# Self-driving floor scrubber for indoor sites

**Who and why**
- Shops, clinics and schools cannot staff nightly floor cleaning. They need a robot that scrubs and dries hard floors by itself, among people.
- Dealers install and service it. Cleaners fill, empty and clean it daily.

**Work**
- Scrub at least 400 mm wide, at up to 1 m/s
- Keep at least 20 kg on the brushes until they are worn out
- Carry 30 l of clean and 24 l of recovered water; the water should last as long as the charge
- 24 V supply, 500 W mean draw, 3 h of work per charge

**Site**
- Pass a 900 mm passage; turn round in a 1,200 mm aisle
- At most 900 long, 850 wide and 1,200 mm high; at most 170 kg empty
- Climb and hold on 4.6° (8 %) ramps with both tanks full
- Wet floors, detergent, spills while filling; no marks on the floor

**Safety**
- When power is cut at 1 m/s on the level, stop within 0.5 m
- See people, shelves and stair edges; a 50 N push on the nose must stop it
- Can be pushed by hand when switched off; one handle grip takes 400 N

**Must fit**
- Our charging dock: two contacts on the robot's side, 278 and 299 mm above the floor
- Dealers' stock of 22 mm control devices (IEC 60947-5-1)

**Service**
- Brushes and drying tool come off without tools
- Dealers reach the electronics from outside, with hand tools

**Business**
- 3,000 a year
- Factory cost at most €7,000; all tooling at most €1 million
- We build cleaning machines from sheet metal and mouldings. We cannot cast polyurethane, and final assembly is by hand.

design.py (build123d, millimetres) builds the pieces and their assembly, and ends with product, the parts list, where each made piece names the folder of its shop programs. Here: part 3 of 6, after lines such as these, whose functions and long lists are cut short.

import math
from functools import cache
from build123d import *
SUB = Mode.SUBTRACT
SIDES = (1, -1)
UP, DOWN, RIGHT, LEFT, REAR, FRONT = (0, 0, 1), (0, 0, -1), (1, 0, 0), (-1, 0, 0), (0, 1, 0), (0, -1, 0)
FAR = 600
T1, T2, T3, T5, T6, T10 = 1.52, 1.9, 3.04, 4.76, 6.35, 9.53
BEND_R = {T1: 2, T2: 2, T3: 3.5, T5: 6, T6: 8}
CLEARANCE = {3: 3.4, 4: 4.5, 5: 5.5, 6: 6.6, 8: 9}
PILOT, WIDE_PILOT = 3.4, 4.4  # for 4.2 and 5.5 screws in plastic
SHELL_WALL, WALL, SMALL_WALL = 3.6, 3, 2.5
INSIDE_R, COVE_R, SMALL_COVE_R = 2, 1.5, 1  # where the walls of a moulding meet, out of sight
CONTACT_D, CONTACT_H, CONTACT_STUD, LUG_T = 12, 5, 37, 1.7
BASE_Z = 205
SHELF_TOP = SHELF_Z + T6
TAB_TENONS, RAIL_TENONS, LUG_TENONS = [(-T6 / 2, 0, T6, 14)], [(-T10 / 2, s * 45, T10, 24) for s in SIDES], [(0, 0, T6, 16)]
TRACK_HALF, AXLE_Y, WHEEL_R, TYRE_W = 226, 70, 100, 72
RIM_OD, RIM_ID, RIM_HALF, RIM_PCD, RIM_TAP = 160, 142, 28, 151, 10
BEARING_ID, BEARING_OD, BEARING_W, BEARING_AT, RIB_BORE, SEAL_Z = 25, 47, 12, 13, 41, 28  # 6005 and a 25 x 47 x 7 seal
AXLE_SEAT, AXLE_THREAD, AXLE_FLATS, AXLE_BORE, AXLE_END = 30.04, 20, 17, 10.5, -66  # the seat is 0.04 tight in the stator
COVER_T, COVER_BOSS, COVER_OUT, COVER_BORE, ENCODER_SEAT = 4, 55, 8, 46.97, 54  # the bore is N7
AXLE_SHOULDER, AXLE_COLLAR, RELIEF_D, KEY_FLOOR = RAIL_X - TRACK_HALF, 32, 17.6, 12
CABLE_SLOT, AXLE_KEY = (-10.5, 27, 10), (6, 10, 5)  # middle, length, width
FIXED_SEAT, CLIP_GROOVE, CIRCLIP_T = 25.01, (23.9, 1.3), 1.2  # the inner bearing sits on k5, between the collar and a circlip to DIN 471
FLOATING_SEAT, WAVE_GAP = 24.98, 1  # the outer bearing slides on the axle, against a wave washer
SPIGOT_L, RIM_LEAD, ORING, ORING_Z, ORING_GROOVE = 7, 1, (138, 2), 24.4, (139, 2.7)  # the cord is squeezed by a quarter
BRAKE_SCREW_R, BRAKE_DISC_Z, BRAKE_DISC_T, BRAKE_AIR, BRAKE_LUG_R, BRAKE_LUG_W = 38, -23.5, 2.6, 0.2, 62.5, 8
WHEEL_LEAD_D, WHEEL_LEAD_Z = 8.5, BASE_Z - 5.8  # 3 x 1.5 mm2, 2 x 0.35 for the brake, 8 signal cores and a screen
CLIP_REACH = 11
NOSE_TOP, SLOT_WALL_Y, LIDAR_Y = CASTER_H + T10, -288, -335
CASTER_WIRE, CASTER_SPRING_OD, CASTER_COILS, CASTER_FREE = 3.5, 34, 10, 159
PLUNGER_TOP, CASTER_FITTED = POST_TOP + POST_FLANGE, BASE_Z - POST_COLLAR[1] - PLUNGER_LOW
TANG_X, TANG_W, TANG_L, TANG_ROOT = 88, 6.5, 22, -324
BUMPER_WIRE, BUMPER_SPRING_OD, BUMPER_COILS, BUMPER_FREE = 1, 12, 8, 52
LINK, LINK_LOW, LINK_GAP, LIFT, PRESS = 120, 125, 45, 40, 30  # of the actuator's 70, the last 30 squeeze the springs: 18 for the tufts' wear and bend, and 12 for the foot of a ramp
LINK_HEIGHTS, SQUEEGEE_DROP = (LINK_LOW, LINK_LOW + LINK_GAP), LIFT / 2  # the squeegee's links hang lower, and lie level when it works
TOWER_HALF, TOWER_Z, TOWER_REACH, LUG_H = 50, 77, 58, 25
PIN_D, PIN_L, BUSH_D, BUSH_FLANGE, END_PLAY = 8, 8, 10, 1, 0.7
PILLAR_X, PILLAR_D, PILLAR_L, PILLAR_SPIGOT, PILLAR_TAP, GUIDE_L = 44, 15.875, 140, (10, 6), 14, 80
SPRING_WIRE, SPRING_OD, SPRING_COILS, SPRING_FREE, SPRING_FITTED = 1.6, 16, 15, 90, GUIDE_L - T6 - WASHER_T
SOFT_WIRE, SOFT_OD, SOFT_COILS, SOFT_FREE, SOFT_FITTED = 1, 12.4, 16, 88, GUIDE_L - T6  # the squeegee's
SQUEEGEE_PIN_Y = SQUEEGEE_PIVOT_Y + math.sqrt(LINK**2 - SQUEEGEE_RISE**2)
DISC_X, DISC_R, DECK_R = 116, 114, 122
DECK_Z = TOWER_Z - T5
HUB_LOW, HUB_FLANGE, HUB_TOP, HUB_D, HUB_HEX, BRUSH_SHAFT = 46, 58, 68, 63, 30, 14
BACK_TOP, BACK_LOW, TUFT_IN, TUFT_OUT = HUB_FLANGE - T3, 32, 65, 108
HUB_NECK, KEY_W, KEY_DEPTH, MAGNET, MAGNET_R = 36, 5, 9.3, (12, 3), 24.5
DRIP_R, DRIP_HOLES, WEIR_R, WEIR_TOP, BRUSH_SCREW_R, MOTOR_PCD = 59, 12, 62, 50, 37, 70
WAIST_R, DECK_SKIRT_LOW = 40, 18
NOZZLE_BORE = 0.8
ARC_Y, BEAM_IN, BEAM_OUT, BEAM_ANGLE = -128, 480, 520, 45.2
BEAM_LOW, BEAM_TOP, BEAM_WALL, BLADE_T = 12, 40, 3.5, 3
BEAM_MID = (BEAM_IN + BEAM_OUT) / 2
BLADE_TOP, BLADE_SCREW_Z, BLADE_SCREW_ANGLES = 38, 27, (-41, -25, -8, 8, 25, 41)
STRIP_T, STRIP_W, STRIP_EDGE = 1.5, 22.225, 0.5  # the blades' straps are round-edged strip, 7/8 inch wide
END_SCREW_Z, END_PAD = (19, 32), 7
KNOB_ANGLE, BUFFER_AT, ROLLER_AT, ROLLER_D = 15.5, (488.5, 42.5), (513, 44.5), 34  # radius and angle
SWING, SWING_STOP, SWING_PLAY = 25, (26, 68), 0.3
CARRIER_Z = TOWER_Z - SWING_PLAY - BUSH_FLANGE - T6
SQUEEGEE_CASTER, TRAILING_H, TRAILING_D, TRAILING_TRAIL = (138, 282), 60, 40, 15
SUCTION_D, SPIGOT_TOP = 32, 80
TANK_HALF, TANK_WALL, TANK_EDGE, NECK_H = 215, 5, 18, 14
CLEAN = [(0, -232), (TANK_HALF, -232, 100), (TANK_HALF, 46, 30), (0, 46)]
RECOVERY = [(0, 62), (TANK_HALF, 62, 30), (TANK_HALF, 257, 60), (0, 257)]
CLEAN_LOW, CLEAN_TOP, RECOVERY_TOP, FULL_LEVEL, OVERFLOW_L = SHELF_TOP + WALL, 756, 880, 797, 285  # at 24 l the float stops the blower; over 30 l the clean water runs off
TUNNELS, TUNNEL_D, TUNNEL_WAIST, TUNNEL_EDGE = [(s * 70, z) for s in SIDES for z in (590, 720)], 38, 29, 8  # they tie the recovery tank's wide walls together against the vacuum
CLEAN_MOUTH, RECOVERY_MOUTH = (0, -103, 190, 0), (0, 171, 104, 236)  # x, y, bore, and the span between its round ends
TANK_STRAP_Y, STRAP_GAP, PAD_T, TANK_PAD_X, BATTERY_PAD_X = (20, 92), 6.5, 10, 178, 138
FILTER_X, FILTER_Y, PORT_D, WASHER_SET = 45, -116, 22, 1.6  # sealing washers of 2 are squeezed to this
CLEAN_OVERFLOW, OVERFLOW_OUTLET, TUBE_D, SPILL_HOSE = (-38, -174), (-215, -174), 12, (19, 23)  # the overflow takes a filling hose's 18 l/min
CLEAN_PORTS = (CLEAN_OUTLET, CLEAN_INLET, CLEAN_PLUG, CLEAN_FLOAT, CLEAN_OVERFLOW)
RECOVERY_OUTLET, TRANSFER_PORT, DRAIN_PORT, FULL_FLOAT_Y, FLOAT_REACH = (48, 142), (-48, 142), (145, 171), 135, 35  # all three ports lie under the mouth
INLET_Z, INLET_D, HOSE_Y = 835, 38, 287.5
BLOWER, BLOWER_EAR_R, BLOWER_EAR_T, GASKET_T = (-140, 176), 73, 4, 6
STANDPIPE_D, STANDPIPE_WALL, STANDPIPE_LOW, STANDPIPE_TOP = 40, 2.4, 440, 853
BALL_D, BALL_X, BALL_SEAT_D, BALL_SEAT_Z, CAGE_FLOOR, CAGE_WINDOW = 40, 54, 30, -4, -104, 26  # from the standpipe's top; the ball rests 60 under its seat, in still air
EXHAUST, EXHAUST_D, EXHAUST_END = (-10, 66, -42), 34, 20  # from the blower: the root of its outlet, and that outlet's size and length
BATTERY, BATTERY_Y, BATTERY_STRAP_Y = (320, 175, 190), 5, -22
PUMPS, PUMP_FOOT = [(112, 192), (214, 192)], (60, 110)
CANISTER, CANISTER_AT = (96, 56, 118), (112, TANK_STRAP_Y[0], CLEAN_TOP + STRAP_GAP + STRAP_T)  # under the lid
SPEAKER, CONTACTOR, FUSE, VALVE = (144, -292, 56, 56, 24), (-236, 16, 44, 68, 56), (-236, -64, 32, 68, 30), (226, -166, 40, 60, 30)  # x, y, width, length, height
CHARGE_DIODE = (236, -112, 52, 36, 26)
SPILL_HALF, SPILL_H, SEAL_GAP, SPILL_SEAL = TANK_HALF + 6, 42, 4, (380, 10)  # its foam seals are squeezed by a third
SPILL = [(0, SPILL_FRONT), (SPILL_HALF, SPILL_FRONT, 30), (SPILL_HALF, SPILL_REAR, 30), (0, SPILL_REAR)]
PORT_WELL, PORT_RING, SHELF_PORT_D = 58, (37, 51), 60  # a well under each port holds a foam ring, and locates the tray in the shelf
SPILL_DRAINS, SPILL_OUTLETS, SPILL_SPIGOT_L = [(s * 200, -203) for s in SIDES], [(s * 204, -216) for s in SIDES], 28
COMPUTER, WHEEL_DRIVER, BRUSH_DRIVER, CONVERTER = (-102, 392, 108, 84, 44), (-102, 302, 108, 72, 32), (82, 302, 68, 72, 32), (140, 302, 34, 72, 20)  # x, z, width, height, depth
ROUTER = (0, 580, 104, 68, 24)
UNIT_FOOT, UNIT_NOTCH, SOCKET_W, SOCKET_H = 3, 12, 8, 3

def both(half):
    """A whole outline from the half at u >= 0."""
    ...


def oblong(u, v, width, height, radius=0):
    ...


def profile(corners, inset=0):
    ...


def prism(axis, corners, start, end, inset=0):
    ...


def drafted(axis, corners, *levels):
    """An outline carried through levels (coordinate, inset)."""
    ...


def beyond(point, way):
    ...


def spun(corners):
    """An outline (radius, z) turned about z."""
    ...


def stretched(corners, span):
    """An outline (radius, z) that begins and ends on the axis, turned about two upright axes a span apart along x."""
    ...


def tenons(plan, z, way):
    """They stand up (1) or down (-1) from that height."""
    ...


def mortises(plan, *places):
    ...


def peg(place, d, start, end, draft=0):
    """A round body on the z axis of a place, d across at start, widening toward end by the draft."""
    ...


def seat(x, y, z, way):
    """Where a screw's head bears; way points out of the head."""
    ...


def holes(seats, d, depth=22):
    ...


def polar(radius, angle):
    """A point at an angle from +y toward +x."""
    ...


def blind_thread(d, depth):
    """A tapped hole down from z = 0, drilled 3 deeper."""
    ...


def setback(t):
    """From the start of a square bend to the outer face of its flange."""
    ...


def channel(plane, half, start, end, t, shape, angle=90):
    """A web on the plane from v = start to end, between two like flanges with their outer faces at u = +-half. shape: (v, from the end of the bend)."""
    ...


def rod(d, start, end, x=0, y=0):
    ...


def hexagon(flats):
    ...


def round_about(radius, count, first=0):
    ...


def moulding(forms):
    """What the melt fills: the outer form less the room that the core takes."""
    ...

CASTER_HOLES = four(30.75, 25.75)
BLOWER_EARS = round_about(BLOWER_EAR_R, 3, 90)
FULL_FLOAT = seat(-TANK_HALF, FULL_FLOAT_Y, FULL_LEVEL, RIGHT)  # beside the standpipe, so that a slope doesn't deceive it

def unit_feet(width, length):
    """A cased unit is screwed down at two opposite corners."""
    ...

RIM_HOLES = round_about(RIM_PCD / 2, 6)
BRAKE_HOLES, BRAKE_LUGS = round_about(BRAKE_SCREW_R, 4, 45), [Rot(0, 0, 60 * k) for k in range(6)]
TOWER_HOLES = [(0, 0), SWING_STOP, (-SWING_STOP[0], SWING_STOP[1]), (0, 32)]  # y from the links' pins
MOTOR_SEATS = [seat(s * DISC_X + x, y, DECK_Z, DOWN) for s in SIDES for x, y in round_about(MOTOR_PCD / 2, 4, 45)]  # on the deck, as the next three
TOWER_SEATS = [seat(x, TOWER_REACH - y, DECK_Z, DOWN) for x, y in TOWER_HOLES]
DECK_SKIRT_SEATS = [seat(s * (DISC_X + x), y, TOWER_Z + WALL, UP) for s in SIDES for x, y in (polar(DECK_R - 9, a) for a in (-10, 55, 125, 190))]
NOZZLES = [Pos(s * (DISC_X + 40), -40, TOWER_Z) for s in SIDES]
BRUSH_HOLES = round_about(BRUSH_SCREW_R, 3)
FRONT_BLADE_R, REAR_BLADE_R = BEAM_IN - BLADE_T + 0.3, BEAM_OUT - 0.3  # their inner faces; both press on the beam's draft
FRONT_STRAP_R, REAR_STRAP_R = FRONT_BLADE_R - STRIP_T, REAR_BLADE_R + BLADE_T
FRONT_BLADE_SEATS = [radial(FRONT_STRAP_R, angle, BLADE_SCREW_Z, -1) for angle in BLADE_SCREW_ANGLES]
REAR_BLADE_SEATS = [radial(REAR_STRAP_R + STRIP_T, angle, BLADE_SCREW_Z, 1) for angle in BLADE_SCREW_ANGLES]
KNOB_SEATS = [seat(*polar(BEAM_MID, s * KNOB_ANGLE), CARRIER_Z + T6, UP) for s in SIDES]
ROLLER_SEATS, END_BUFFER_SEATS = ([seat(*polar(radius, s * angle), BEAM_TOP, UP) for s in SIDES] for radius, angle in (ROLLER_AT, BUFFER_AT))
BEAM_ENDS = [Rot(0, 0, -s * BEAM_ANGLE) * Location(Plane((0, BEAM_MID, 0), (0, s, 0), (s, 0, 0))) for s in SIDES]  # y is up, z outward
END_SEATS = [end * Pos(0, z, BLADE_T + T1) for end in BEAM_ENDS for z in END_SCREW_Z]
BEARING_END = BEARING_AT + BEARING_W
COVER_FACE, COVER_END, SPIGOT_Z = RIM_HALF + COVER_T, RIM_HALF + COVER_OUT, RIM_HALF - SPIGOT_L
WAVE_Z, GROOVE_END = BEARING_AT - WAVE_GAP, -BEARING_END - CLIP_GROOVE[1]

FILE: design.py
AXLE_SECTION = [(0, BEARING_END), (FLOATING_SEAT / 2 - 0.8, BEARING_END), (FLOATING_SEAT / 2, BEARING_END - 0.8), (FLOATING_SEAT / 2, WAVE_Z), (AXLE_SEAT / 2 - 0.5, WAVE_Z), (AXLE_SEAT / 2, WAVE_Z - 0.5),
                (AXLE_SEAT / 2, 0), (AXLE_COLLAR / 2, 0), (AXLE_COLLAR / 2, -BEARING_AT), (FIXED_SEAT / 2, -BEARING_AT), (FIXED_SEAT / 2, -BEARING_END), (CLIP_GROOVE[0] / 2, -BEARING_END),
                (CLIP_GROOVE[0] / 2, GROOVE_END), (BEARING_ID / 2, GROOVE_END), (BEARING_ID / 2, AXLE_SHOULDER + 1), (BEARING_ID / 2 - 0.5, AXLE_SHOULDER),
                (RELIEF_D / 2, AXLE_SHOULDER), (RELIEF_D / 2, AXLE_SHOULDER - 3), (AXLE_THREAD / 2, AXLE_SHOULDER - 3), (AXLE_THREAD / 2, AXLE_END + 1), (AXLE_THREAD / 2 - 1, AXLE_END),
                (AXLE_BORE / 2, AXLE_END), (AXLE_BORE / 2, -3), (0, 0.15)]


@cache
def make_axle():
    with BuildPart() as axle:
        add(spun(AXLE_SECTION))
        add([prism("z", oblong(s * (AXLE_FLATS / 2 + 5), 0, 10, 30), AXLE_END - 1, AXLE_SHOULDER) for s in SIDES], mode=SUB)
        for (middle, length, width), floor, way in ((CABLE_SLOT, 0, 1), (AXLE_KEY, -KEY_FLOOR, -1)):
            with BuildSketch(Plane((floor, 0, middle), UP, (way, 0, 0))):
                SlotOverall(length, width)
            extrude(amount=20, mode=SUB)
    return axle.part


@cache
def make_rim():
    with BuildPart() as rim:
        Cylinder(RIM_OD / 2, 2 * RIM_HALF)
        Cylinder(RIM_ID / 2, 2 * RIM_HALF, mode=SUB)
        chamfer(rim.edges().filter_by(GeomType.CIRCLE), RIM_LEAD)
        for s in SIDES:
            add([seat(x, y, s * RIM_HALF, (0, 0, s)) * blind_thread(4, RIM_TAP) for x, y in RIM_HOLES], mode=SUB)
    return rim.part


@cache
def make_tyre():
    """Vulcanised onto the rim."""
    half = [(RIM_OD / 2, RIM_HALF - RIM_LEAD), (RIM_OD / 2 + 2, TYRE_W / 2, 1.5), (WHEEL_R, TYRE_W / 2, 15)]
    with BuildPart() as tyre:
        add(spun([*half, *((r, -z, *rest) for r, z, *rest in reversed(half))]))
    return tyre.part


def hub_cover_section(stock=0):
    """As turned, or as cast with stock on the bores, the spigot and the joint face. A rib parts the seats of bearing and seal."""
    bore, boss, spigot, low = COVER_BORE / 2 - stock, COVER_BOSS / 2, RIM_ID / 2 - 0.02 + stock, BEARING_AT - stock
    if stock:
        mouth, nose, lead = [(bore + 0.3, low), (boss, low)], [(spigot - 0.2, SPIGOT_Z)], [(bore + 0.3, COVER_END)]
    else:
        mouth = [(bore, low + 0.5), (bore + 0.5, low), (ENCODER_SEAT / 2, low), (ENCODER_SEAT / 2, low + 6), (boss + 0.2, low + 6)]
        root, near, far = ORING_GROOVE[0] / 2, ORING_Z - ORING_GROOVE[1] / 2, ORING_Z + ORING_GROOVE[1] / 2
        nose = [(spigot - 0.5, SPIGOT_Z), (spigot, SPIGOT_Z + 0.5), (spigot, near), (root, near), (root, far), (spigot, far)]
        lead = [(bore + 0.5, COVER_END), (bore, COVER_END - 0.5)]
    return [*lead, (bore, SEAL_Z + stock), (RIB_BORE / 2 + 0.1, SEAL_Z + stock), (RIB_BORE / 2, BEARING_END - stock), (bore, BEARING_END - stock), *mouth, (boss + 0.4, RIM_HALF, 1),
            (RIM_ID / 2 - 4.3, RIM_HALF, 1), (RIM_ID / 2 - 4, SPIGOT_Z), *nose, (spigot, RIM_HALF - stock), (RIM_OD / 2 - 0.5, RIM_HALF - stock), (RIM_OD / 2 - 0.8, COVER_FACE, 1),
            (boss, COVER_FACE, 1), (boss - 0.5, COVER_END, 1)]


def brake_lugs():
    """Inside the spigot; those of the inner cover turn the brake's disc."""
    return [place * drafted("z", oblong(0, BRAKE_LUG_R + 3, BRAKE_LUG_W, 6, 1), (RIM_HALF + 0.5, 0), (SPIGOT_Z, 0.2)) for place in BRAKE_LUGS]


@cache
def make_hub_cover():
    with BuildPart() as cover:
        add([spun(hub_cover_section()), *brake_lugs()])
        add([rod(CLEARANCE[4], 0, COVER_END, x, y) for x, y in RIM_HOLES], mode=SUB)
    return cover.part


# ---------------------------------------------------------------- Lifts

@cache
def make_lift_link():
    """From the frame's pin along y."""
    half, r, rise = TOWER_HALF + END_PLAY + BUSH_FLANGE + T5, 12, 12 + BEND_R[T5]
    with BuildPart() as link:
        add(channel(Plane.XY.offset(rise), half, 35, LINK - 35, T5, [(-r, 0, r), (LINK + r, 0, r), (LINK + r, 2 * r, r), (-r, 2 * r, r)], -90))
        add(holes([seat(half, y, 0, RIGHT) for y in (0, LINK)], BUSH_D, 2 * half + 1), mode=SUB)
    return link.part


@cache
def make_lift_tower():
    """Above the floor at the links' pins, with its lug toward +y."""
    pins = [z - LIFT / 2 for z in LINK_HEIGHTS]
    top, end = pins[1] + 12 - TOWER_Z - setback(T6), TOWER_REACH + 22
    with BuildPart() as tower:
        add(channel(Plane.XY.offset(TOWER_Z), TOWER_HALF, -13, end, T6, [(-13, 0), (end, 0), (end, 31, 6), (40, 31, 8), (13, top, 10), (-13, top, 10)]))
        add(holes([seat(TOWER_HALF, 0, z, RIGHT) for z in pins], 6, 2 * TOWER_HALF + 1) + [rod(6, 0, 100, x, y) for x, y in TOWER_HOLES], mode=SUB)
        add(holes([seat(TOWER_HALF, TOWER_REACH, TOWER_Z + T6 + LUG_H, RIGHT)], 12.8, 2 * TOWER_HALF + 1), mode=SUB)  # the actuator's pin goes in through these
        add(mortises(LUG_TENONS, Pos(0, TOWER_REACH)), mode=SUB)
    return tower.part


@cache
def make_actuator_lug():
    with BuildPart() as lug:
        add(prism("x", both([(0, 0), (15, 0), (10, LUG_H + 10, 8), (0, LUG_H + 10)]), -T6 / 2, T6 / 2))
        add(tenons(LUG_TENONS, 0, -1))
        add(holes([seat(T6 / 2, 0, LUG_H, RIGHT)], PIN_D + 0.1), mode=SUB)
    return lug.part


@cache
def make_saddle():
    """The actuator pushes against it; two springs set the pressure on the floor."""
    with BuildPart() as saddle:
        with BuildSketch():
            RectangleRounded(2 * PILLAR_X + 26, 36, 10)
            with Locations(*((s * PILLAR_X, 0) for s in SIDES)):
                Circle(CLEARANCE[PIN_D] / 2, mode=SUB)
        extrude(amount=T6)
        add(mortises(LUG_TENONS), mode=SUB)
    return saddle.part


def annulus(outside, wall, length):
    with BuildPart() as piece:
        with BuildSketch():
            Circle(outside / 2)
            Circle(outside / 2 - wall, mode=SUB)
        extrude(amount=length)
    return piece.part


@cache
def make_pressure_spring():
    return annulus(SPRING_OD, SPRING_WIRE, SPRING_FITTED)


@cache
def make_squeegee_spring():
    return annulus(SOFT_OD, SOFT_WIRE, SOFT_FITTED)


def make_caster_spring():
    return annulus(CASTER_SPRING_OD, CASTER_WIRE, CASTER_FITTED)


@cache
def make_bumper_spring():
    return annulus(BUMPER_SPRING_OD, BUMPER_WIRE, SLOT_WALL_Y - TANG_ROOT)


# ---------------------------------------------------------------- Deck

def figure_eight(grow, z):
    """The deck's outline, grown outward."""
    waist_y = math.sqrt((DECK_R + WAIST_R) ** 2 - DISC_X**2)
    share = (DECK_R + grow) / (DECK_R + WAIST_R)
    x, y = DISC_X * (1 - share), waist_y * share
    lobes = [Edge.make_three_point_arc((s * x, s * y, z), (s * (DISC_X + DECK_R + grow), 0, z), (s * x, -s * y, z)) for s in SIDES]
    waists = [Edge.make_three_point_arc((s * x, -s * y, z), (0, -s * (waist_y - WAIST_R + grow), z), (-s * x, -s * y, z)) for s in SIDES]
    return Wire([lobes[0], waists[0], lobes[1], waists[1]])


def eight_body(*levels):
    return Solid.make_loft([figure_eight(*level) for level in levels], ruled=True)


def make_deck_plate():
    with BuildPart() as plate:
        add(eight_body((0, DECK_Z), (0, TOWER_Z)))
        add([rod(40.4, 0, 100, s * DISC_X) for s in SIDES] + holes(NOZZLES, 8), mode=SUB)
        add(holes(MOTOR_SEATS, CLEARANCE[5]) + holes(TOWER_SEATS, CLEARANCE[6]) + holes(DECK_SKIRT_SEATS, 5), mode=SUB)
    return plate.part


@cache
def deck_skirt_forms():
    with BuildPart() as outer:
        add(eight_body((WALL + 1.5, DECK_SKIRT_LOW), (WALL + 0.2, TOWER_Z + WALL)))
        add([eight_body((-18.5, DECK_Z), (-18, TOWER_Z + 5)), *holes(DECK_SKIRT_SEATS, 8, 4)], mode=SUB)
        add(prism("y", oblong(0, TOWER_Z + 9, 2 * TOWER_HALF + 28, 20), -FAR, FAR), mode=SUB)
    with BuildPart() as room:
        add([eight_body((1.6, DECK_SKIRT_LOW - 1), (0.3, TOWER_Z)), beyond((0, 0, DECK_SKIRT_LOW), DOWN)])
    return outer.part, room.part


def make_deck_skirt():
    return moulding(deck_skirt_forms())


HUB_SECTION = [(BRUSH_SHAFT / 2 + 0.01, HUB_LOW), (HUB_NECK / 2 - 1, HUB_LOW), (HUB_NECK / 2, HUB_LOW + 1), (HUB_NECK / 2, HUB_FLANGE), (HUB_D / 2, HUB_FLANGE), (HUB_D / 2, HUB_TOP - 0.5), (HUB_D / 2 - 0.5, HUB_TOP),
               (BRUSH_SHAFT / 2 + 0.5, HUB_TOP), (BRUSH_SHAFT / 2 + 0.01, HUB_TOP - 0.5)]
HUB_MAGNETS = round_about(MAGNET_R, 4, 45)


@cache
def make_brush_hub():
    """The hexagon drives the brush; the magnets only keep it on."""
    with BuildPart() as hub:
        add(spun(HUB_SECTION))
        add(rod(44, 0, HUB_FLANGE) - prism("z", hexagon(HUB_HEX), 0, HUB_FLANGE), mode=SUB)
        add([rod(MAGNET[0] + 0.1, HUB_FLANGE, HUB_FLANGE + MAGNET[1], x, y) for x, y in HUB_MAGNETS], mode=SUB)
        add(prism("z", oblong(KEY_DEPTH / 2, 0, KEY_DEPTH, KEY_W), 0, 100), mode=SUB)  # keyway to DIN 6885
    return hub.part


@cache
def make_drive_plate():
    with BuildPart() as plate:
        add(rod(88, BACK_TOP, HUB_FLANGE))
        add([prism("z", hexagon(HUB_HEX + 0.4), 0, 100), *(rod(CLEARANCE[4], 0, 100, x, y) for x, y in BRUSH_HOLES)], mode=SUB)
    return plate.part


@cache
def brush_back_forms():
    """Water drips into the gutter, is thrown against its outer wall, and runs through the holes at the foot of that, inside the tufts."""
    wall = 3.5
    floor = BACK_LOW + wall
    with BuildPart() as outer:
        add(spun([(19, BACK_LOW), (DISC_R, BACK_LOW), (DISC_R - 0.4, 46, 1), (DISC_R - 3, 46, 1), (DISC_R - 3.5, floor, 2), (WEIR_R + 2.6, floor, 1), (WEIR_R + 2.3, WEIR_TOP), (WEIR_R + 0.3, WEIR_TOP),
                  (WEIR_R, floor), (52, floor, 2), (47, BACK_TOP, 3), (19.5, BACK_TOP)]))
        add([peg(Pos(x, y), 7, BACK_LOW - 1, WEIR_TOP + 1, 1) for x, y in round_about(DRIP_R, DRIP_HOLES)] + [rod(PILOT, 43, 60, x, y) for x, y in BRUSH_HOLES], mode=SUB)
    with BuildPart() as room:
        add([spun([(0, BACK_LOW - 1), (49.5, BACK_LOW - 1), (44.3, BACK_TOP - wall, 1), (0, BACK_TOP - wall)]), beyond((0, 0, BACK_LOW), DOWN)])
        add([peg(Pos(x, y), 8.6, 40.5, BACK_TOP, 1) for x, y in BRUSH_HOLES], mode=SUB)
    return outer.part, room.part


@cache
def make_brush_back():
    return moulding(brush_back_forms())



def beam_outline(inset, z):
    arcs = []
    for radius, way in ((BEAM_IN + inset, 1), (BEAM_OUT - inset, -1)):
        angle = way * (BEAM_ANGLE - math.degrees(math.asin(inset / radius)))
        arcs.append(Edge.make_three_point_arc(*((*polar(radius, a), z) for a in (-angle, 0, angle))))
    return Wire([arcs[0], Edge.make_line(arcs[0] @ 1, arcs[1] @ 0), arcs[1], Edge.make_line(arcs[1] @ 1, arcs[0] @ 0)])


@cache
def beam_forms():
    """As cast: a channel that opens downward, with a spigot for the hose and pads behind the screws."""
    roof, spigot = BEAM_TOP - BEAM_WALL, Pos(0, BEAM_MID)
    with BuildPart() as outer:
        add(Solid.make_loft([beam_outline(0, BEAM_LOW), beam_outline(0.5, BEAM_TOP)], ruled=True))
        add([peg(place, 16, -T6, roof - CARRIER_Z - T6, 1.5) for place in KNOB_SEATS] + [peg(spigot, SUCTION_D - 1, SPIGOT_TOP, roof, 1)])
        add([peg(place, 6.4, 0, -22, -1) for place in KNOB_SEATS], mode=SUB)
    with BuildPart() as room:
        add([Solid.make_loft([beam_outline(BEAM_WALL - 0.5, BEAM_LOW - 1), beam_outline(BEAM_WALL + 0.5, roof)], ruled=True), beyond((0, 0, BEAM_LOW), DOWN)])
        add([peg(spigot, SUCTION_D - 7, SPIGOT_TOP + 1, roof - 1, 1), *(peg(place, 8.6, -24, roof - CARRIER_Z - T6 - 1, 1.5) for place in KNOB_SEATS)])
        add([peg(Pos(*polar(radius, angle)), 10, BLADE_SCREW_Z - 6, BEAM_TOP, 2) for radius in (BEAM_IN + 2, BEAM_OUT - 2) for angle in BLADE_SCREW_ANGLES], mode=SUB)
        add([peg(place, 10, -9, 0, 2) for place in ROLLER_SEATS + END_BUFFER_SEATS], mode=SUB)
        add([peg(Pos((end * Pos(0, 0, 5 - END_PAD)).position), 9, BEAM_LOW + 2, BEAM_TOP, 1) for end in BEAM_ENDS], mode=SUB)
    return outer.part, room.part


def make_squeegee_beam():
    with BuildPart() as beam:
        add(moulding(beam_forms()))
        add(holes(FRONT_BLADE_SEATS + REAR_BLADE_SEATS, 5, 16) + holes(ROLLER_SEATS + END_BUFFER_SEATS, 6, 14) + holes(KNOB_SEATS, 8, 28) + holes(END_SEATS, 3, 15), mode=SUB)
    return beam.part


def arc_strip(radius, t, z, height, seats, edge=0):
    with BuildPart() as strip:
        add(Solid.revolve(Plane.YZ * profile(oblong(radius + t / 2, z, t, height, edge)), 2 * BEAM_ANGLE, Axis.Z).rotate(Axis.Z, -BEAM_ANGLE))
        add(holes(seats, CLEARANCE[5], 7), mode=SUB)
    return strip.part


BLADE_NOTCHES, NOTCH_W, NOTCH_H = range(-40, 41, 10), 4, 9


def make_front_blade():
    """Its notches let the water into the channel."""
    with BuildPart() as blade:
        add(arc_strip(FRONT_BLADE_R, BLADE_T, BLADE_TOP / 2, BLADE_TOP, FRONT_BLADE_SEATS))
        add([Rot(0, 0, angle) * prism("z", oblong(0, FRONT_BLADE_R, NOTCH_W, 10), -1, NOTCH_H) for angle in BLADE_NOTCHES], mode=SUB)
    return blade.part


def make_rear_blade():
    return arc_strip(REAR_BLADE_R, BLADE_T, BLADE_TOP / 2, BLADE_TOP, REAR_BLADE_SEATS)


# Screws clamp the straps
def make_front_blade_strap():
    return arc_strip(FRONT_STRAP_R, STRIP_T, BLADE_SCREW_Z, STRIP_W, FRONT_BLADE_SEATS, STRIP_EDGE)


def make_rear_blade_strap():
    return arc_strip(REAR_STRAP_R, STRIP_T, BLADE_SCREW_Z, STRIP_W, REAR_BLADE_SEATS, STRIP_EDGE)


def end_strip(width, low, start, t):
    with BuildPart() as strip:
        with BuildSketch(Plane.XY.offset(start)):
            with Locations((0, (low + BLADE_TOP) / 2)):
                RectangleRounded(width, BLADE_TOP - low, 1)
            with Locations(*((0, z) for z in END_SCREW_Z)):
                Circle(CLEARANCE[3] / 2, mode=SUB)
        extrude(amount=t)
    return strip.part


@cache
def make_end_blade():
    """Shuts the channel's end, so that the air comes in through the notches."""
    return end_strip(REAR_BLADE_R + BLADE_T - FRONT_BLADE_R, 0, 0, BLADE_T)


@cache
def make_end_strap():
    return end_strip(BEAM_OUT - BEAM_IN, BEAM_LOW + 2, BLADE_T, T1)


def make_squeegee_carrier():
    """It swings on the tower, either side of the rear caster; two screws in the arc slot bear its weight and end the swing.
    The knobs sit in open slots, so a beam that snags pulls out."""
    pivot, (caster_x, caster_y), (knob_x, knob_y) = SQUEEGEE_PIN_Y - ARC_Y, SQUEEGEE_CASTER, polar(BEAM_MID, KNOB_ANGLE)
    caster_y -= ARC_Y
    end = SWING + math.degrees(math.atan2(*SWING_STOP))
    half = [(0, pivot - 16), (30, pivot - 16, 20), (caster_x + 22, caster_y - 14, 20), (knob_x + 18, knob_y + 16, 14), (knob_x - 20, knob_y + 16, 14), (102, pivot + 100, 20),
            (56, pivot + 70, 20), (24, pivot + 86, 30), (0, pivot + 86)]
    with BuildPart() as carrier:
        add(prism("z", both(half), CARRIER_Z, CARRIER_Z + T6))
        add([rod(BUSH_D, 0, 100, 0, pivot), *(rod(8, 0, 100, s * caster_x, caster_y) for s in SIDES)], mode=SUB)
        add([place * prism("z", oblong(0, 20, CLEARANCE[8], 40 + CLEARANCE[8], CLEARANCE[8] / 2), 1, -10) for place in KNOB_SEATS], mode=SUB)
        with BuildSketch(Plane((0, pivot, CARRIER_Z))):
            SlotArc(Edge.make_three_point_arc(*(polar(math.hypot(*SWING_STOP), angle) for angle in (-end, 0, end))), PIN_D + 0.6)
        extrude(amount=T6, mode=SUB)
    return carrier.part


@cache
def make_wall_roller():
    with BuildPart() as roller:
        add(spun([(PIN_D / 2 + 0.1, 0.2), (7, 0.2), (8, 1), (ROLLER_D / 2, 1), (ROLLER_D / 2 - 0.3, 8, 1.5), (ROLLER_D / 2 - 4, 8, 1), (ROLLER_D / 2 - 4.5, 4.5), (8, 4.5), (7, 5.8), (PIN_D / 2 + 0.15, 5.8)]))
    return roller.part


# ---------------------------------------------------------------- Tanks

def tank_body(half, low, top, mouth, hollows, wall):
    """A tank's skin, or its room; the hollows stiffen its wide walls."""
    x, y, bore, span = mouth
    with BuildPart() as body:
        add(prism("z", both(half), low + wall, top - wall, wall))
        fillet(body.edges().filter_by(Plane.XY), TANK_EDGE - wall)
        add(Pos(x, y) * stretched([(0, top - 10), (bore / 2 + 15.2, top - 10), (bore / 2 + 15.2, top - wall), (bore / 2 + 13 - wall, top - wall, 2 + wall),
                                   (bore / 2 + 12 - wall, top + NECK_H - wall, 6 - wall), (0, top + NECK_H - wall)], span))
        add(hollows, mode=SUB)
    return body.part


def clean_tank_body(wall):
    flutes = [rod(60 + 2 * wall, 0, 2 * FAR, x, CLEAN[-1][1] + 22) for x in (-110, 0, 110)]
    return tank_body(CLEAN, CLEAN_LOW, CLEAN_TOP, CLEAN_MOUTH, flutes, wall)


def recovery_tank_body(wall):
    """Each tunnel is two cones, which meet where the mould parts."""
    front, rear, r, flare = RECOVERY[0][1] + wall, RECOVERY[-1][1] - wall, TUNNEL_D / 2 + wall, TUNNEL_D / 2 + TUNNEL_EDGE + 2
    tunnel = spun([(0, front - 1), (flare, front - 1), (flare, front), (r, front, TUNNEL_EDGE - wall), (TUNNEL_WAIST / 2 + wall, RECOVERY_MOUTH[1]), (r, rear, TUNNEL_EDGE - wall),
                   (flare, rear), (flare, rear + 1), (0, rear + 1)])
    return tank_body(RECOVERY, SHELF_TOP, RECOVERY_TOP, RECOVERY_MOUTH, [seat(x, 0, z, REAR) * tunnel for x, z in TUNNELS], wall)


CLEAN_FLOOR_HOLES = [(*at, PORT_D) for at in CLEAN_PORTS]
RECOVERY_FLOOR_HOLES = [(*RECOVERY_OUTLET, PORT_D), (*TRANSFER_PORT, PORT_D), (*DRAIN_PORT, 30), (*BLOWER, STANDPIPE_D)]


def mouth_opening(mouth, top):
    x, y, bore, span = mouth
    return prism("z", oblong(x, y, span + bore, bore, bore / 2), top, 2 * FAR)


def make_clean_tank():
    with BuildPart() as tank:
        add(clean_tank_body(0))
        add([clean_tank_body(TANK_WALL), mouth_opening(CLEAN_MOUTH, CLEAN_TOP)], mode=SUB)
        add([rod(d, 0, CLEAN_LOW + 10, x, y) for x, y, d in CLEAN_FLOOR_HOLES], mode=SUB)
    return tank.part


def make_recovery_tank():
    with BuildPart() as tank:
        add(recovery_tank_body(0))
        add([recovery_tank_body(TANK_WALL), mouth_opening(RECOVERY_MOUTH, RECOVERY_TOP), peg(FULL_FLOAT, PORT_D, -1, 10)], mode=SUB)
        add([rod(d, 0, SHELF_TOP + 10, x, y) for x, y, d in RECOVERY_FLOOR_HOLES] + holes([seat(0, RECOVERY[-1][1], INLET_Z, REAR)], INLET_D), mode=SUB)
    return tank.part


@cache
def spill_tray_forms():
    top, well_floor, tip = SHELF_TOP + SPILL_H, CLEAN_LOW - SEAL_GAP, SHELF_TOP - SPILL_SPIGOT_L
    with BuildPart() as outer:
        add(drafted("z", both(SPILL), (SHELF_TOP, 0.6), (top, 0)))
        fillet(outer.edges().group_by(Axis.Z)[0], WALL + 1.5)
        add([peg(Pos(*at), PORT_WELL - 0.2, well_floor - WALL, SHELF_TOP + 1, 1) for at in CLEAN_PORTS])
        add([peg(Pos(*at), SPILL_HOSE[0] - 0.2, tip, SHELF_TOP + 1, 1) for at in SPILL_DRAINS])
    with BuildPart() as room:
        add(drafted("z", both(SPILL), (CLEAN_LOW, WALL + 0.6), (top + 1, WALL)))
        fillet(room.edges().group_by(Axis.Z)[0], 1.5)
        add(beyond((0, 0, top), UP))
        add([peg(Pos(*at), d, low, CLEAN_LOW + 1, 1) for at in CLEAN_PORTS for d, low in ((PORT_WELL - 2 * WALL, well_floor), (PORT_RING[0], well_floor - WALL))])
        add([peg(Pos(*at), SPILL_HOSE[0] - 4, tip, CLEAN_LOW + 1, 1) for at in SPILL_DRAINS])
    return outer.part, room.part


def make_spill_tray():
    return moulding(spill_tray_forms())


@cache
def make_port_ring():
    return annulus(PORT_RING[1], (PORT_RING[1] - PORT_RING[0]) / 2, GASKET_T)


@cache
def make_tray_seal():
    with BuildPart() as strip:
        with BuildSketch():
            RectangleRounded(*SPILL_SEAL, 2)
        extrude(amount=GASKET_T)
    return strip.part


def make_standpipe():
    return annulus(STANDPIPE_D, STANDPIPE_WALL, STANDPIPE_TOP - STANDPIPE_LOW)


def make_blower_seal():
    """Foam, squeezed by a third between tank and blower."""
    return annulus(STANDPIPE_D + 2 * PAD_T, PAD_T, PAD_T)


@cache
def tank_cover_forms(mouth):
    """A dish that hangs in the mouth, with a bar to lift it by."""
    r, span = mouth[2] / 2, mouth[3]
    with BuildPart() as outer:
        add(stretched([(0, -20), (r + 9.5, -20), (r + 9, WALL, 1), (r - 7.8, WALL, 2), (r - 8.6, -13, 2), (0, -13)], span))
        add(drafted("z", oblong(0, 0, 76, 3.4, 1.2), (-14, 0), (6, 0.4)))
        fillet(outer.edges(Select.NEW), SMALL_COVE_R)
    with BuildPart() as room:
        add(beyond((0, 0, 0), DOWN))
        add(stretched([(0, -16), (r - 5.6, -16, 4), (r - 4.8, 1), (0, 1)], span), mode=SUB)
        fillet(room.edges(Select.NEW), SMALL_COVE_R)
    return outer.part, room.part


def make_tank_cover():
    return moulding(tank_cover_forms(RECOVERY_MOUTH))


def make_clean_tank_cover():
    return moulding(tank_cover_forms(CLEAN_MOUTH))


def tank_gasket(mouth):
    """Foam round the cover's dish, squeezed from 7 to 5 by the mouth."""
    _, _, bore, span = mouth
    corners = oblong(0, 0, span + bore, bore, bore / 2)
    with BuildPart() as gasket:
        add(prism("z", corners, 0, GASKET_T, -2))
        add(prism("z", corners, 0, GASKET_T, 5), mode=SUB)
    return gasket.part


def make_tank_gasket():
    return tank_gasket(RECOVERY_MOUTH)

def make_clean_tank_gasket():
    return tank_gasket(CLEAN_MOUTH)


@cache
def make_charge_contact():
    r = CONTACT_D / 2
    with BuildPart() as contact:
        add(spun([(0, CONTACT_H), (r - 1.5, CONTACT_H), (r, CONTACT_H - 1.5), (r, 0), (3, 0), (3, 0.7 - CONTACT_STUD), (2.3, -CONTACT_STUD), (0, -CONTACT_STUD)]))
    return contact.part


# ---------------------------------------------------------------- Standard parts

BUTTON_HEADS = {3: (5.7, 1.65, 2), 4: (7.6, 2.2, 2.5), 5: (9.5, 2.75, 3), 6: (10.5, 3.3, 4), 8: (14, 4.4, 5)}  # ISO 7380: across, high, key
LID_PIN_L = 10


@cache
def button_screw(d, length):
    head, high, key = BUTTON_HEADS[d]
    with BuildPart() as screw:
        add(spun([(0, -length), (0.38 * d, -length), (d / 2, 0.12 * d - length), (d / 2, 0), (head / 2, 0), (head / 2, 0.6 * high, 0.7 * high), (0.65 * key, high), (0, high)]))
        add(prism("z", hexagon(key), 0.35 * high, high), mode=SUB)
    return screw.part


@cache
def cap_screw(d, length, head, key):
    with BuildPart() as screw:
        add(spun([(0, -length), (0.38 * d, -length), (d / 2, 0.12 * d - length), (d / 2, 0), (head / 2, 0), (head / 2, 0.9 * d), (head / 2 - 0.4, d), (0, d)]))
        add(prism("z", hexagon(key), 0.45 * d, d), mode=SUB)
    return screw.part


@cache
def tapping_screw(d, length):
    with BuildPart() as screw:
        add(spun([(0, -length), (0.4, -length), (d / 2, 0.8 * d - length), (d / 2, 0), (0.95 * d, 0), (0.95 * d, 3.5, 1.6), (0, 3.5)]))
        add([prism("z", oblong(0, 0, *size), 1.5, 4) for size in ((4.2, 0.9), (0.9, 4.2))], mode=SUB)
    return screw.part


@cache
def shoulder_screw(length):
    with BuildPart() as screw:
        add(spun([(0, -11), (2.4, -11), (3, -10.4), (3, 0), (3.98, 0), (3.98, length), (6.5, length), (6.5, length + 5), (6, length + 5.5), (0, length + 5.5)]))
        add(prism("z", hexagon(4), length + 2.2, length + 6), mode=SUB)
    return screw.part


@cache
def nut(d, flats, high):
    with BuildPart() as part:
        add(prism("z", hexagon(flats), 0, high))
        add(spun([(d / 2, 0), (flats / 2, 0), (0.6 * flats, 0.06 * flats), (0.6 * flats, high - 0.06 * flats), (flats / 2, high), (d / 2, high)]), mode=Mode.INTERSECT)
    return part.part


@cache
def turned(*corners):
    with BuildPart() as part:
        add(spun(corners))
    return part.part


def sleeve(bore, outside, start, end):
    return turned((bore / 2, start), (outside / 2, start), (outside / 2, end), (bore / 2, end))


@cache
def standoff(d, flats, length, stud):
    with BuildPart() as part:
        add([prism("z", hexagon(flats), 0, length), rod(d, 0, -stud)])
        add(rod(d, length, length - min(10, length - 1.5)), mode=SUB)
    return part.part


def make_e_clip():
    with BuildPart() as clip:
        add(sleeve(6, 12, 0, 0.7))
        add(prism("z", [(0, -2.6), (3, -2.6), (7, -4.5), (7, 4.5), (3, 2.6), (0, 2.6)], 0, 1), mode=SUB)
    return clip.part


def make_circlip():
    """DIN 471, 25 x 1.2; its gap lies toward -y."""
    r = CLIP_GROOVE[0] / 2
    with BuildPart() as clip:
        add([rod(2 * r + 4.8, 0, CIRCLIP_T, 0, 0.6), prism("z", oblong(0, -r, 12.2, 8, 1.5), 0, CIRCLIP_T)])
        add([rod(2 * r, 0, CIRCLIP_T), prism("z", oblong(0, -r, 4.2, 12), 0, CIRCLIP_T), *(rod(2, 0, CIRCLIP_T, s * 4.1, -r - 1.8) for s in SIDES)], mode=SUB)
    return clip.part


def make_o_ring():
    with BuildPart() as seal:
        Torus(sum(ORING) / 2, ORING[1] / 2)
    return seal.part


def make_wave_washer():
    """Three waves of 0.3 strip, 0.2 higher than their gap."""
    t, rise = 0.3, (WAVE_GAP - 0.1) / 2
    rims = [Edge.make_spline([Vector(*polar(r, 15 * k), (WAVE_GAP - t) / 2 + rise * math.cos(math.radians(45 * k))) for k in range(24)], periodic=True, parameters=list(range(25))) for r in (12.7, 15.5)]
    with BuildPart() as washer:
        add(Solid.extrude(Face.make_surface_from_curves(*rims), (0, 0, t)))
    return washer.part


def make_cable_clip():
    """Round a cable along y; its tab lies under the plate."""
    top, axis = BASE_Z - WHEEL_LEAD_Z, seat(0, 0, 0, REAR)
    with BuildPart() as clip:
        add([peg(axis, 2 * top - 0.2, -6, 6), prism("z", [(0, -6), (CLIP_REACH + 6, -6, 4), (CLIP_REACH + 6, 6, 4), (0, 6)], top - 2, top)])
        add([peg(axis, WHEEL_LEAD_D + 0.1, -6, 6), rod(CLEARANCE[4], 0, top, CLIP_REACH)], mode=SUB)
    return clip.part


def make_drain_nut():
    """Grooves in its face let the floor run dry."""
    with BuildPart() as part:
        add(nut(30, 36, 8))
        add(prism("z", oblong(0, 0, 8, 50), 0, 4), mode=SUB)
    return part.part


def make_axle_key():
    middle, length, width = AXLE_KEY
    with BuildPart() as key:
        with BuildSketch(Plane((-KEY_FLOOR, 0, middle), UP, LEFT)):
            SlotOverall(length, width)
        extrude(amount=width)
    return key.part


def make_star_knob():
    with BuildPart() as knob:
        add(spun([(0, -20), (4, -20), (4, 0), (9, 0), (9, 13), (20, 14), (20, 25, 3), (0, 25)]))
        add([rod(12, 10, 26, x, y) for x, y in round_about(22, 7)], mode=SUB)
    return knob.part


def make_buckle():
    # A low wing stud frees the bumper
    with BuildPart() as buckle:
        add([prism("z", oblong(0, -1, 44, 20, 4), 0, 5), rod(6, 0, -WALL - 7)])
        add([prism("z", oblong(0, y, 38, 3, 1), 5, 5 + high) for y, high in ((-7, 2), (-1, 4), (5, 6))])
    return buckle.part



STATOR_TERMINAL = Location(Plane((21, 0, 2), z_dir=(-1, 0, -1)))  # the lead comes through the axle's bore, and climbs out of its slot to here


def make_stator():
    """Windings on a spider, with the encoder's reader."""
    with BuildPart() as stator:
        add(spun([(15, 0), (25, 0), (25, 2), (46, 2), (46, -19, 3), (60, -19, 3), (60, -15), (65.5, -15), (65.5, 15), (60, 15), (60, 19, 3), (46, 19, 3), (46, 8), (25, 8), (25, 12), (15, 12)]))
        add(prism("z", oblong(32, 0, 8, 12), 8, 13))
        add([prism("z", oblong(-15, 0, 4.6, AXLE_KEY[2]), 0, 12), *(Rot(0, 0, 360 * k / 27) * prism("z", oblong(64, 0, 6, 2.5), -15, 15) for k in range(27))], mode=SUB)
        add([peg(STATOR_TERMINAL, WHEEL_LEAD_D + 0.5, 0, 12), *(rod(CLEARANCE[4], 2, 8, x, y) for x, y in BRAKE_HOLES)], mode=SUB)
    return stator.part


def make_brake_magnet():
    """Coil, springs, armature and counter plate; its bore pilots on the stator's hub. Drawn released."""
    near, far = (BRAKE_DISC_Z + s * (BRAKE_DISC_T / 2 + BRAKE_AIR) for s in SIDES)
    with BuildPart() as brake:
        add(spun([(25.02, -2), (25.02, 1.5), (25.5, 2), (45, 2), (45, near + 2), (61, near + 2), (61, near), (45, near), (45, far), (61, far), (61, far - 2), (29.5, far - 2), (29.5, -2)]))
        add([rod(4, 2, -7, x, y) for x, y in BRAKE_HOLES], mode=SUB)
    return brake.part


def make_brake_disc():
    with BuildPart() as disc:
        add(sleeve(94, RIM_ID - 9.4, BRAKE_DISC_Z - BRAKE_DISC_T / 2, BRAKE_DISC_Z + BRAKE_DISC_T / 2))
        add([place * prism("z", oblong(0, BRAKE_LUG_R + 3, BRAKE_LUG_W + 0.2, 7), -RIM_HALF, 0) for place in BRAKE_LUGS], mode=SUB)
    return disc.part


@cache
def caster_parts(high, d, width, trail, race, stem=None):
    """Top, fork and wheel of a caster that stands on z = 0 and trails toward +y. stem: thread, length and spanner."""
    top, leg = high - 7, width / 2 + 2.5
    axle = seat(0, trail, d / 2, RIGHT)
    with BuildPart() as mount:
        if stem:
            add([rod(race, top, high - 4), prism("z", hexagon(stem[2]), high - 4, high), rod(stem[0], high, high + stem[1])])
        else:
            add([rod(race, top, high - 2.5), prism("z", oblong(0, 0, 77, 67, 7), high - 2.5, high)])
            add([rod(8.2, 0, FAR, x, y) for x, y in CASTER_HOLES], mode=SUB)
        add(rod(10, top - 6, top))
    with BuildPart() as fork:
        cheek = [(-race / 2, top - 0.3), (race / 2, top - 0.3), (trail + 13, d / 2 + 3, 10), (trail + 2, d / 2 - 13, 9), (-race / 2, top - 20, 10)]
        add([prism("x", cheek, s * leg, s * (leg + 2.5)) for s in SIDES])
        add([prism("z", oblong(0, 0, 2 * leg + 5, race), top - 5, top - 0.3), peg(axle, 8, -leg, leg), *(prism(Plane(axle), hexagon(13), s * (leg + 2.5), s * (leg + 6)) for s in SIDES)])
        add(rod(10.1, top - 7, top), mode=SUB)
    with BuildPart() as wheel:
        half = [(4.05, leg - 0.3), (9, leg - 0.3), (10, width / 2 - 4), (0.36 * d, width / 2 - 4), (0.38 * d, width / 2), (d / 2, width / 2, 0.2 * width)]
        add(axle * spun([*half, *((r, -z, *rest) for r, z, *rest in reversed(half))]))
    return mount.part, fork.part, wheel.part


def actuator_eye(z, way):
    """A slotted eye at that height, whose shank points up (1) or down (-1)."""
    return (prism("x", [(-10, z + way * 16), (-10, z - way * 10, 9), (10, z - way * 10, 9), (10, z + way * 16)], -10, 10)
            - prism("x", oblong(0, z - way * 4, 30, 32), -T6 / 2 - 0.2, T6 / 2 + 0.2) - peg(seat(0, 0, z, RIGHT), PIN_D + 0.05, -11, 11))


def make_actuator_case():
    """It hangs from its eye."""
    with BuildPart() as case:
        add([actuator_eye(0, -1), prism("z", oblong(0, -19, 44, 82, 20), -16, -44), rod(33, -44, -155), rod(34, -44, -102, 0, -38)])
        add(rod(20.1, -46, -156), mode=SUB)
    return case.part


def make_actuator_rod():
    """It stands on its eye."""
    with BuildPart() as ram:
        add([actuator_eye(0, 1), rod(20, 16, 124)])
    return ram.part


def make_gear_motor():
    with BuildPart() as motor:
        add(Pos(0, 0, TOWER_Z) * spun([(10.05, -3), (20, -3), (20, 0), (44, 0, 1), (44, 55, 2), (39, 55), (39, 150), (40, 150), (40, 165, 4), (0, 165), (0, 14), (10.05, 14)]))
        add([rod(5, TOWER_Z, TOWER_Z + 10, x, y) for x, y in round_about(MOTOR_PCD / 2, 4, 45)], mode=SUB)
    return motor.part


def make_gear_motor_shaft():
    with BuildPart() as shaft:
        add(spun([(3, HUB_LOW + 0.5), (BRUSH_SHAFT / 2 - 0.5, HUB_LOW + 0.5), (BRUSH_SHAFT / 2 - 0.01, HUB_LOW + 1), (BRUSH_SHAFT / 2 - 0.01, HUB_TOP), (10, HUB_TOP), (10, TOWER_Z + 13.8),
                  (0, TOWER_Z + 13.8), (0, HUB_LOW + 14), (3, HUB_LOW + 14)]))
        add(prism("z", oblong(7, 0, 4, KEY_W - 0.03), HUB_LOW + 3, HUB_TOP - 3))
    return shaft.part


def make_tufts():
    with BuildPart() as tufts:
        add(sleeve(2 * TUFT_IN, 2 * TUFT_OUT + 8, BACK_LOW - 2, BACK_LOW))
        for radius, count in ((TUFT_IN + 9, 20), ((TUFT_IN + TUFT_OUT) / 2 + 3, 24), (TUFT_OUT - 1.5, 30)):
            add([peg(Pos(x, y), 10, BACK_LOW - 2, 0, 4.5) for x, y in round_about(radius, count)])
    return tufts.part


def side_sockets(unit, side, pitch, *rows):
    """On a cased unit's right (1) or left (-1) side; each row is a height and what plugs in there."""
    return {name: seat(side * (unit[2] / 2 + SOCKET_H), (k - (len(names) - 1) / 2) * pitch - side * UNIT_NOTCH / 2, z, (side, 0, 0)) for z, *names in rows for k, name in enumerate(names)}


def top_sockets(unit, pitch, *names):
    return {name: seat(0, (k - (len(names) - 1) / 2) * pitch, unit[4] + SOCKET_H, UP) for k, name in enumerate(names)}


UNIT_SOCKETS = {
    COMPUTER: side_sockets(COMPUTER, 1, 10, (11, "CAN", "left camera", "right camera", "rear camera", "screen", "colour camera"), (33, "speaker", "lidar", "supply", "router", "docking camera", "front camera", "head camera")),
    WHEEL_DRIVER: side_sockets(WHEEL_DRIVER, 1, 18, (9, "left wheel", "right wheel", "plus"), (25, "CAN in", "minus", "CAN out")) | {"release": seat(47, 9, WHEEL_DRIVER[4] + SOCKET_H, UP)},
    BRUSH_DRIVER: side_sockets(BRUSH_DRIVER, -1, 14, (9, "blower", "left brush", "right brush", "plus"), (25, "CAN out", "minus", "CAN in")),
    CONVERTER: top_sockets(CONVERTER, 13, "lidar", "screen", "router", "computer", "supply"), ROUTER: side_sockets(ROUTER, -1, 18, (10, "computer", "supply")),
    FUSE: top_sockets(FUSE, 18, "controls", "battery", "contactor") | side_sockets(FUSE, 1, 0, (15, "release")), CONTACTOR: top_sockets(CONTACTOR, 16, "coil", "fuse", "wheel driver", "brush driver"),
    SPEAKER: side_sockets(SPEAKER, -1, 0, (12, "lead")), VALVE: side_sockets(VALVE, -1, 0, (14, "lead")),
    CHARGE_DIODE: top_sockets(CHARGE_DIODE, 16, "battery", "contact") | {"socket": seat(18, -2, CHARGE_DIODE[4] + SOCKET_H, UP)},
}


def cased_unit(width, length, height, fins=0, sockets=()):
    with BuildPart() as unit:
        add([prism("z", oblong(0, 0, width, length, 3), 0, height), *(place * prism("z", oblong(0, 0, SOCKET_W, SOCKET_W, 1), -SOCKET_H, 0) for place in sockets)])
        for x, y in unit_feet(width, length):
            add([prism("z", oblong(x, y, UNIT_NOTCH + 0.2, UNIT_NOTCH + 0.2), UNIT_FOOT, height + 1), rod(CLEARANCE[4], 0, UNIT_FOOT, x, y)], mode=SUB)
        for k in range(fins):
            add(prism("z", oblong(0, (k - (fins - 1) / 2) * 7, width - 30, 4), height - 5, height), mode=SUB)
    return unit.part


def wired_unit(unit, fins=0):
    return cased_unit(*unit[2:], fins, UNIT_SOCKETS[unit].values())


def make_speaker():
    with BuildPart() as speaker:
        add(wired_unit(SPEAKER))
        add(spun([(0, 0), (17, 0), (5, 7), (0, 7)]), mode=SUB)
    return speaker.part


def barb(place, d, length):
    return place * spun([(0, 0), (d / 2, 0), (d / 2, length - 8), (d / 2 + 0.6, length - 8), (d / 2 - 0.8, length), (0, length)])


def push_in(place, d, length):
    """A socket that grips and seals a tube of that outside diameter, with its release collar."""
    r = d / 2
    return place * spun([(0, 0), (r + 3, 0), (r + 3, length - 3), (r + 1, length - 3), (r + 1, length - 1.5), (r + 2.5, length - 1.5), (r + 2.5, length), (0, length)])


DETERGENT_D, BRUSH_TUBE_D, SPOUT_H = 8, 10, 20


def make_nozzle():
    """It snaps into the deck plate under z = 0, and has a socket for a tube on top and an orifice in its tip."""
    with BuildPart() as nozzle:
        add([spun([(0, -12), (3.4, -12), (4.4, -T5 - 0.3), (4, -T5 - 0.3), (4, 0), (7, 0), (7, 3), (0, 3)]), push_in(Pos(), BRUSH_TUBE_D, SPOUT_H)])
        add([rod(3, -11, SPOUT_H), rod(NOZZLE_BORE, -12, -11)], mode=SUB)
    return nozzle.part


VALVE_PORTS = [seat(x, y, 42, UP) for x, y in ((-9, 20), (9, 6), (-9, -6), (9, -20))]


def make_water_valve():
    """An inlet for water, one for detergent, and an outlet for each brush."""
    with BuildPart() as valve:
        add(wired_unit(VALVE))
        add([push_in(place * Pos(0, 0, -12), d, 12) for place, d in zip(VALVE_PORTS, (TUBE_D, DETERGENT_D, BRUSH_TUBE_D, BRUSH_TUBE_D))])
    return valve.part


PUMP_PORTS = [seat(s * 16, -32, 76, UP) for s in SIDES]


def make_pump():
    with BuildPart() as pump:
        add([cased_unit(*PUMP_FOOT, UNIT_FOOT), prism("z", oblong(0, -27, 56, 28, 6), UNIT_FOOT, 62), peg(seat(0, -13, 28, REAR), 46, 0, 55)])
        add([prism("z", oblong(0, 20, 24, 30), UNIT_FOOT, 10), *(push_in(place * Pos(0, 0, -14), TUBE_D, 14) for place in PUMP_PORTS)])
    return pump.part


def make_canister():
    width, length, height = CANISTER
    with BuildPart() as canister:
        add(prism("z", oblong(0, 0, width, length, 9), 0, height - 26))
        fillet(canister.edges().filter_by(Plane.XY), 5)
        add([rod(38, height - 26, height - 10), push_in(Pos(0, 0, height - 10), DETERGENT_D, 10)])
    return canister.part


BATTERY_POLES = [(x, -61) for x in (-128, -96, 96, 128)]  # load and charge terminals, plus on the left


def make_battery():
    width, length, height = BATTERY
    with BuildPart() as battery:
        add(prism("z", oblong(0, 0, width, length, 8), 0, height))
        fillet(battery.edges().group_by(Axis.Z)[-1], 4)
        add([prism("z", oblong(x, y, 20, 22, 3), height, height + 16) for x, y in BATTERY_POLES])
        add([prism("x", oblong(0, height - 36, 90, 22, 8), s * width / 2, s * (width / 2 - 10)) for s in SIDES], mode=SUB)
    return battery.part


def make_terminal_cover():
    """It is stretched over a pair of the battery's terminals, and is slit for their cables."""
    with BuildPart() as cover:
        add(prism("z", oblong(0, 0, 57, 27, 5), 0, 18.5))
        fillet(cover.edges().group_by(Axis.Z)[-1], 2)
        add([prism("z", oblong(0, 0, 51.6, 21.6, 3), 0, 16), prism("x", oblong(0, 0, 8, 24, 3.5), -30, 30), *(prism("y", oblong(s * 16, 0, 16, 24, 3.5), -15, 0) for s in SIDES)], mode=SUB)
    return cover.part


def make_blower():
    """It hangs by three ears; the standpipe reaches into its inlet, with room all round."""
    with BuildPart() as blower:
        add(spun([(0, -135), (42, -135, 6), (42, -62), (64, -62, 8), (64, -4, 3), (34, -4), (34, 0), (STANDPIPE_D / 2 + 2.5, 0), (STANDPIPE_D / 2 + 2.5, -30), (0, -30)]))
        add([Rot(0, 0, 120 * k) * prism("z", oblong(54, 0, 54, 16, 7), -BLOWER_EAR_T, 0) for k in range(3)])
        add(peg(seat(*EXHAUST, REAR), EXHAUST_D, -36, EXHAUST_END))
        add([peg(seat(*EXHAUST, REAR), EXHAUST_D - 6, 0, EXHAUST_END), *(rod(CLEARANCE[5], -BLOWER_EAR_T, 0, x, y) for x, y in BLOWER_EARS)], mode=SUB)
    return blower.part


def make_exhaust_sleeve():
    """It is stretched over the blower's outlet, and presses on the rear cover round the slots."""
    with BuildPart() as duct:
        add(sleeve(EXHAUST_D - 1, EXHAUST_D + 26, 0, 100))
        add(beyond((0, 0, 83.5), (-0.14, 0, 1)), mode=SUB)
    return duct.part


def make_float_cage():
    """It sits on the standpipe, and is open from top to bottom between four bars. Water lifts the ball into its seat, and shuts the blower off from the tank."""
    r, cage = STANDPIPE_D / 2, Pos(BALL_X, 0)
    window = oblong(0, (CAGE_FLOOR + BALL_SEAT_Z - 2) / 2, CAGE_WINDOW, BALL_SEAT_Z - 2 - CAGE_FLOOR, 3)
    with BuildPart() as hood:
        add([prism("z", oblong(BALL_X / 2, 0, BALL_X + 2 * r + 6, 2 * r + 6, r + 3), BALL_SEAT_Z, 23), rod(2 * r + 6, -14, BALL_SEAT_Z), peg(cage, 2 * r + 6, CAGE_FLOOR - 2, BALL_SEAT_Z)])
        add([rod(STANDPIPE_D - 0.08, -14, 0), prism("z", oblong(BALL_X / 2, 0, BALL_X + 35, 35, 17.5), 0, 20), peg(cage, BALL_SEAT_D, BALL_SEAT_Z, 0)], mode=SUB)
        add([peg(cage, BALL_D + 2, CAGE_FLOOR, BALL_SEAT_Z), *(cage * prism(axis, window, -24, 24) for axis in "xy")], mode=SUB)
    return hood.part


def make_float_ball():
    with BuildPart() as ball:
        Sphere(BALL_D / 2)
    return ball.part


@cache
def tank_elbow(hole, hose, drop, reach, barbed=False, drain=False):
    """Its thread goes up through a floor at z = 0, and is tightened by its hexagon; its socket or barb swivels, and points along y. A drain has a slit down to the floor."""
    way, outside = seat(0, 0, -drop, REAR), hose + (5 if barbed else 7)
    with BuildPart() as elbow:
        add([rod(hole, -WASHER_SET, 14), rod(hole + 12, -4, -WASHER_SET), prism("z", hexagon(hole + 5), -4, -12), rod(outside, -4, -drop - outside / 2), (barb if barbed else push_in)(way, hose, reach)])
        add([rod(hose - 3, 14, -drop - hose / 2 + 1), peg(way, hose - 4, 0, reach)], mode=SUB)
        if drain:
            add(prism("z", oblong(0, 0, 8, 2 * hole), TANK_WALL, 14), mode=SUB)
    return elbow.part


def sealing_washer(hole):
    """Under a wall at z = 0, as thick as it is before the nut is tight."""
    return sleeve(hole + 0.2, hole + 12, -WASHER_SET / 2 - 1, 1 - WASHER_SET / 2)


def make_inlet_elbow():
    """It goes through the recovery tank's back and takes the suction hose from below."""
    back = RECOVERY[-1][1]
    way = seat(0, back, INLET_Z, REAR)
    with BuildPart() as elbow:
        add([peg(way, INLET_D, -28, 4.5), peg(way, INLET_D + 12, WASHER_SET, 4.5), peg(way, 34, 4.5, HOSE_Y - back),
             Pos(0, HOSE_Y, INLET_Z) * spun([(0, -44), (SUCTION_D / 2, -44), (SUCTION_D / 2, -21), (17.5, -21), (17.5, 18, 8), (0, 18)])])
        add([peg(way, 30, -28, HOSE_Y - back - 6), peg(way, 26, 0, HOSE_Y - back), rod(27, INLET_Z + 13.5, INLET_Z - 44, 0, HOSE_Y)], mode=SUB)
    return elbow.part


def make_filter_bag():
    way, middle = seat(0, 194, INLET_Z, REAR), Pos(0, 194, INLET_Z)
    with BuildPart() as bag:
        add([middle * spun([(0, -200), (34, -200, 25), (34, 26, 6), (0, 26)]), peg(way, INLET_D + 3, 20, 48)])
        add([middle * spun([(0, -199), (33, -199, 24), (33, 25, 5), (0, 25)]), peg(way, INLET_D, 10, 48)], mode=SUB)
    return bag.part


def make_mesh_filter():
    with BuildPart() as mesh:
        add(spun([(PORT_D / 2, 0), (22, 0), (22, 10), (20, 10), (20, 82), (22, 82), (22, 90, 2), (0, 90), (0, 87), (19, 87), (19, 10), (PORT_D / 2, 10)]))
        add([prism(axis, oblong(0, z, 18, 1.5), -21, 21) for axis in "xy" for z in range(18, 80, 8)], mode=SUB)
    return mesh.part


FILTER_HEAD_H, BOTTLE_D = 26, 70
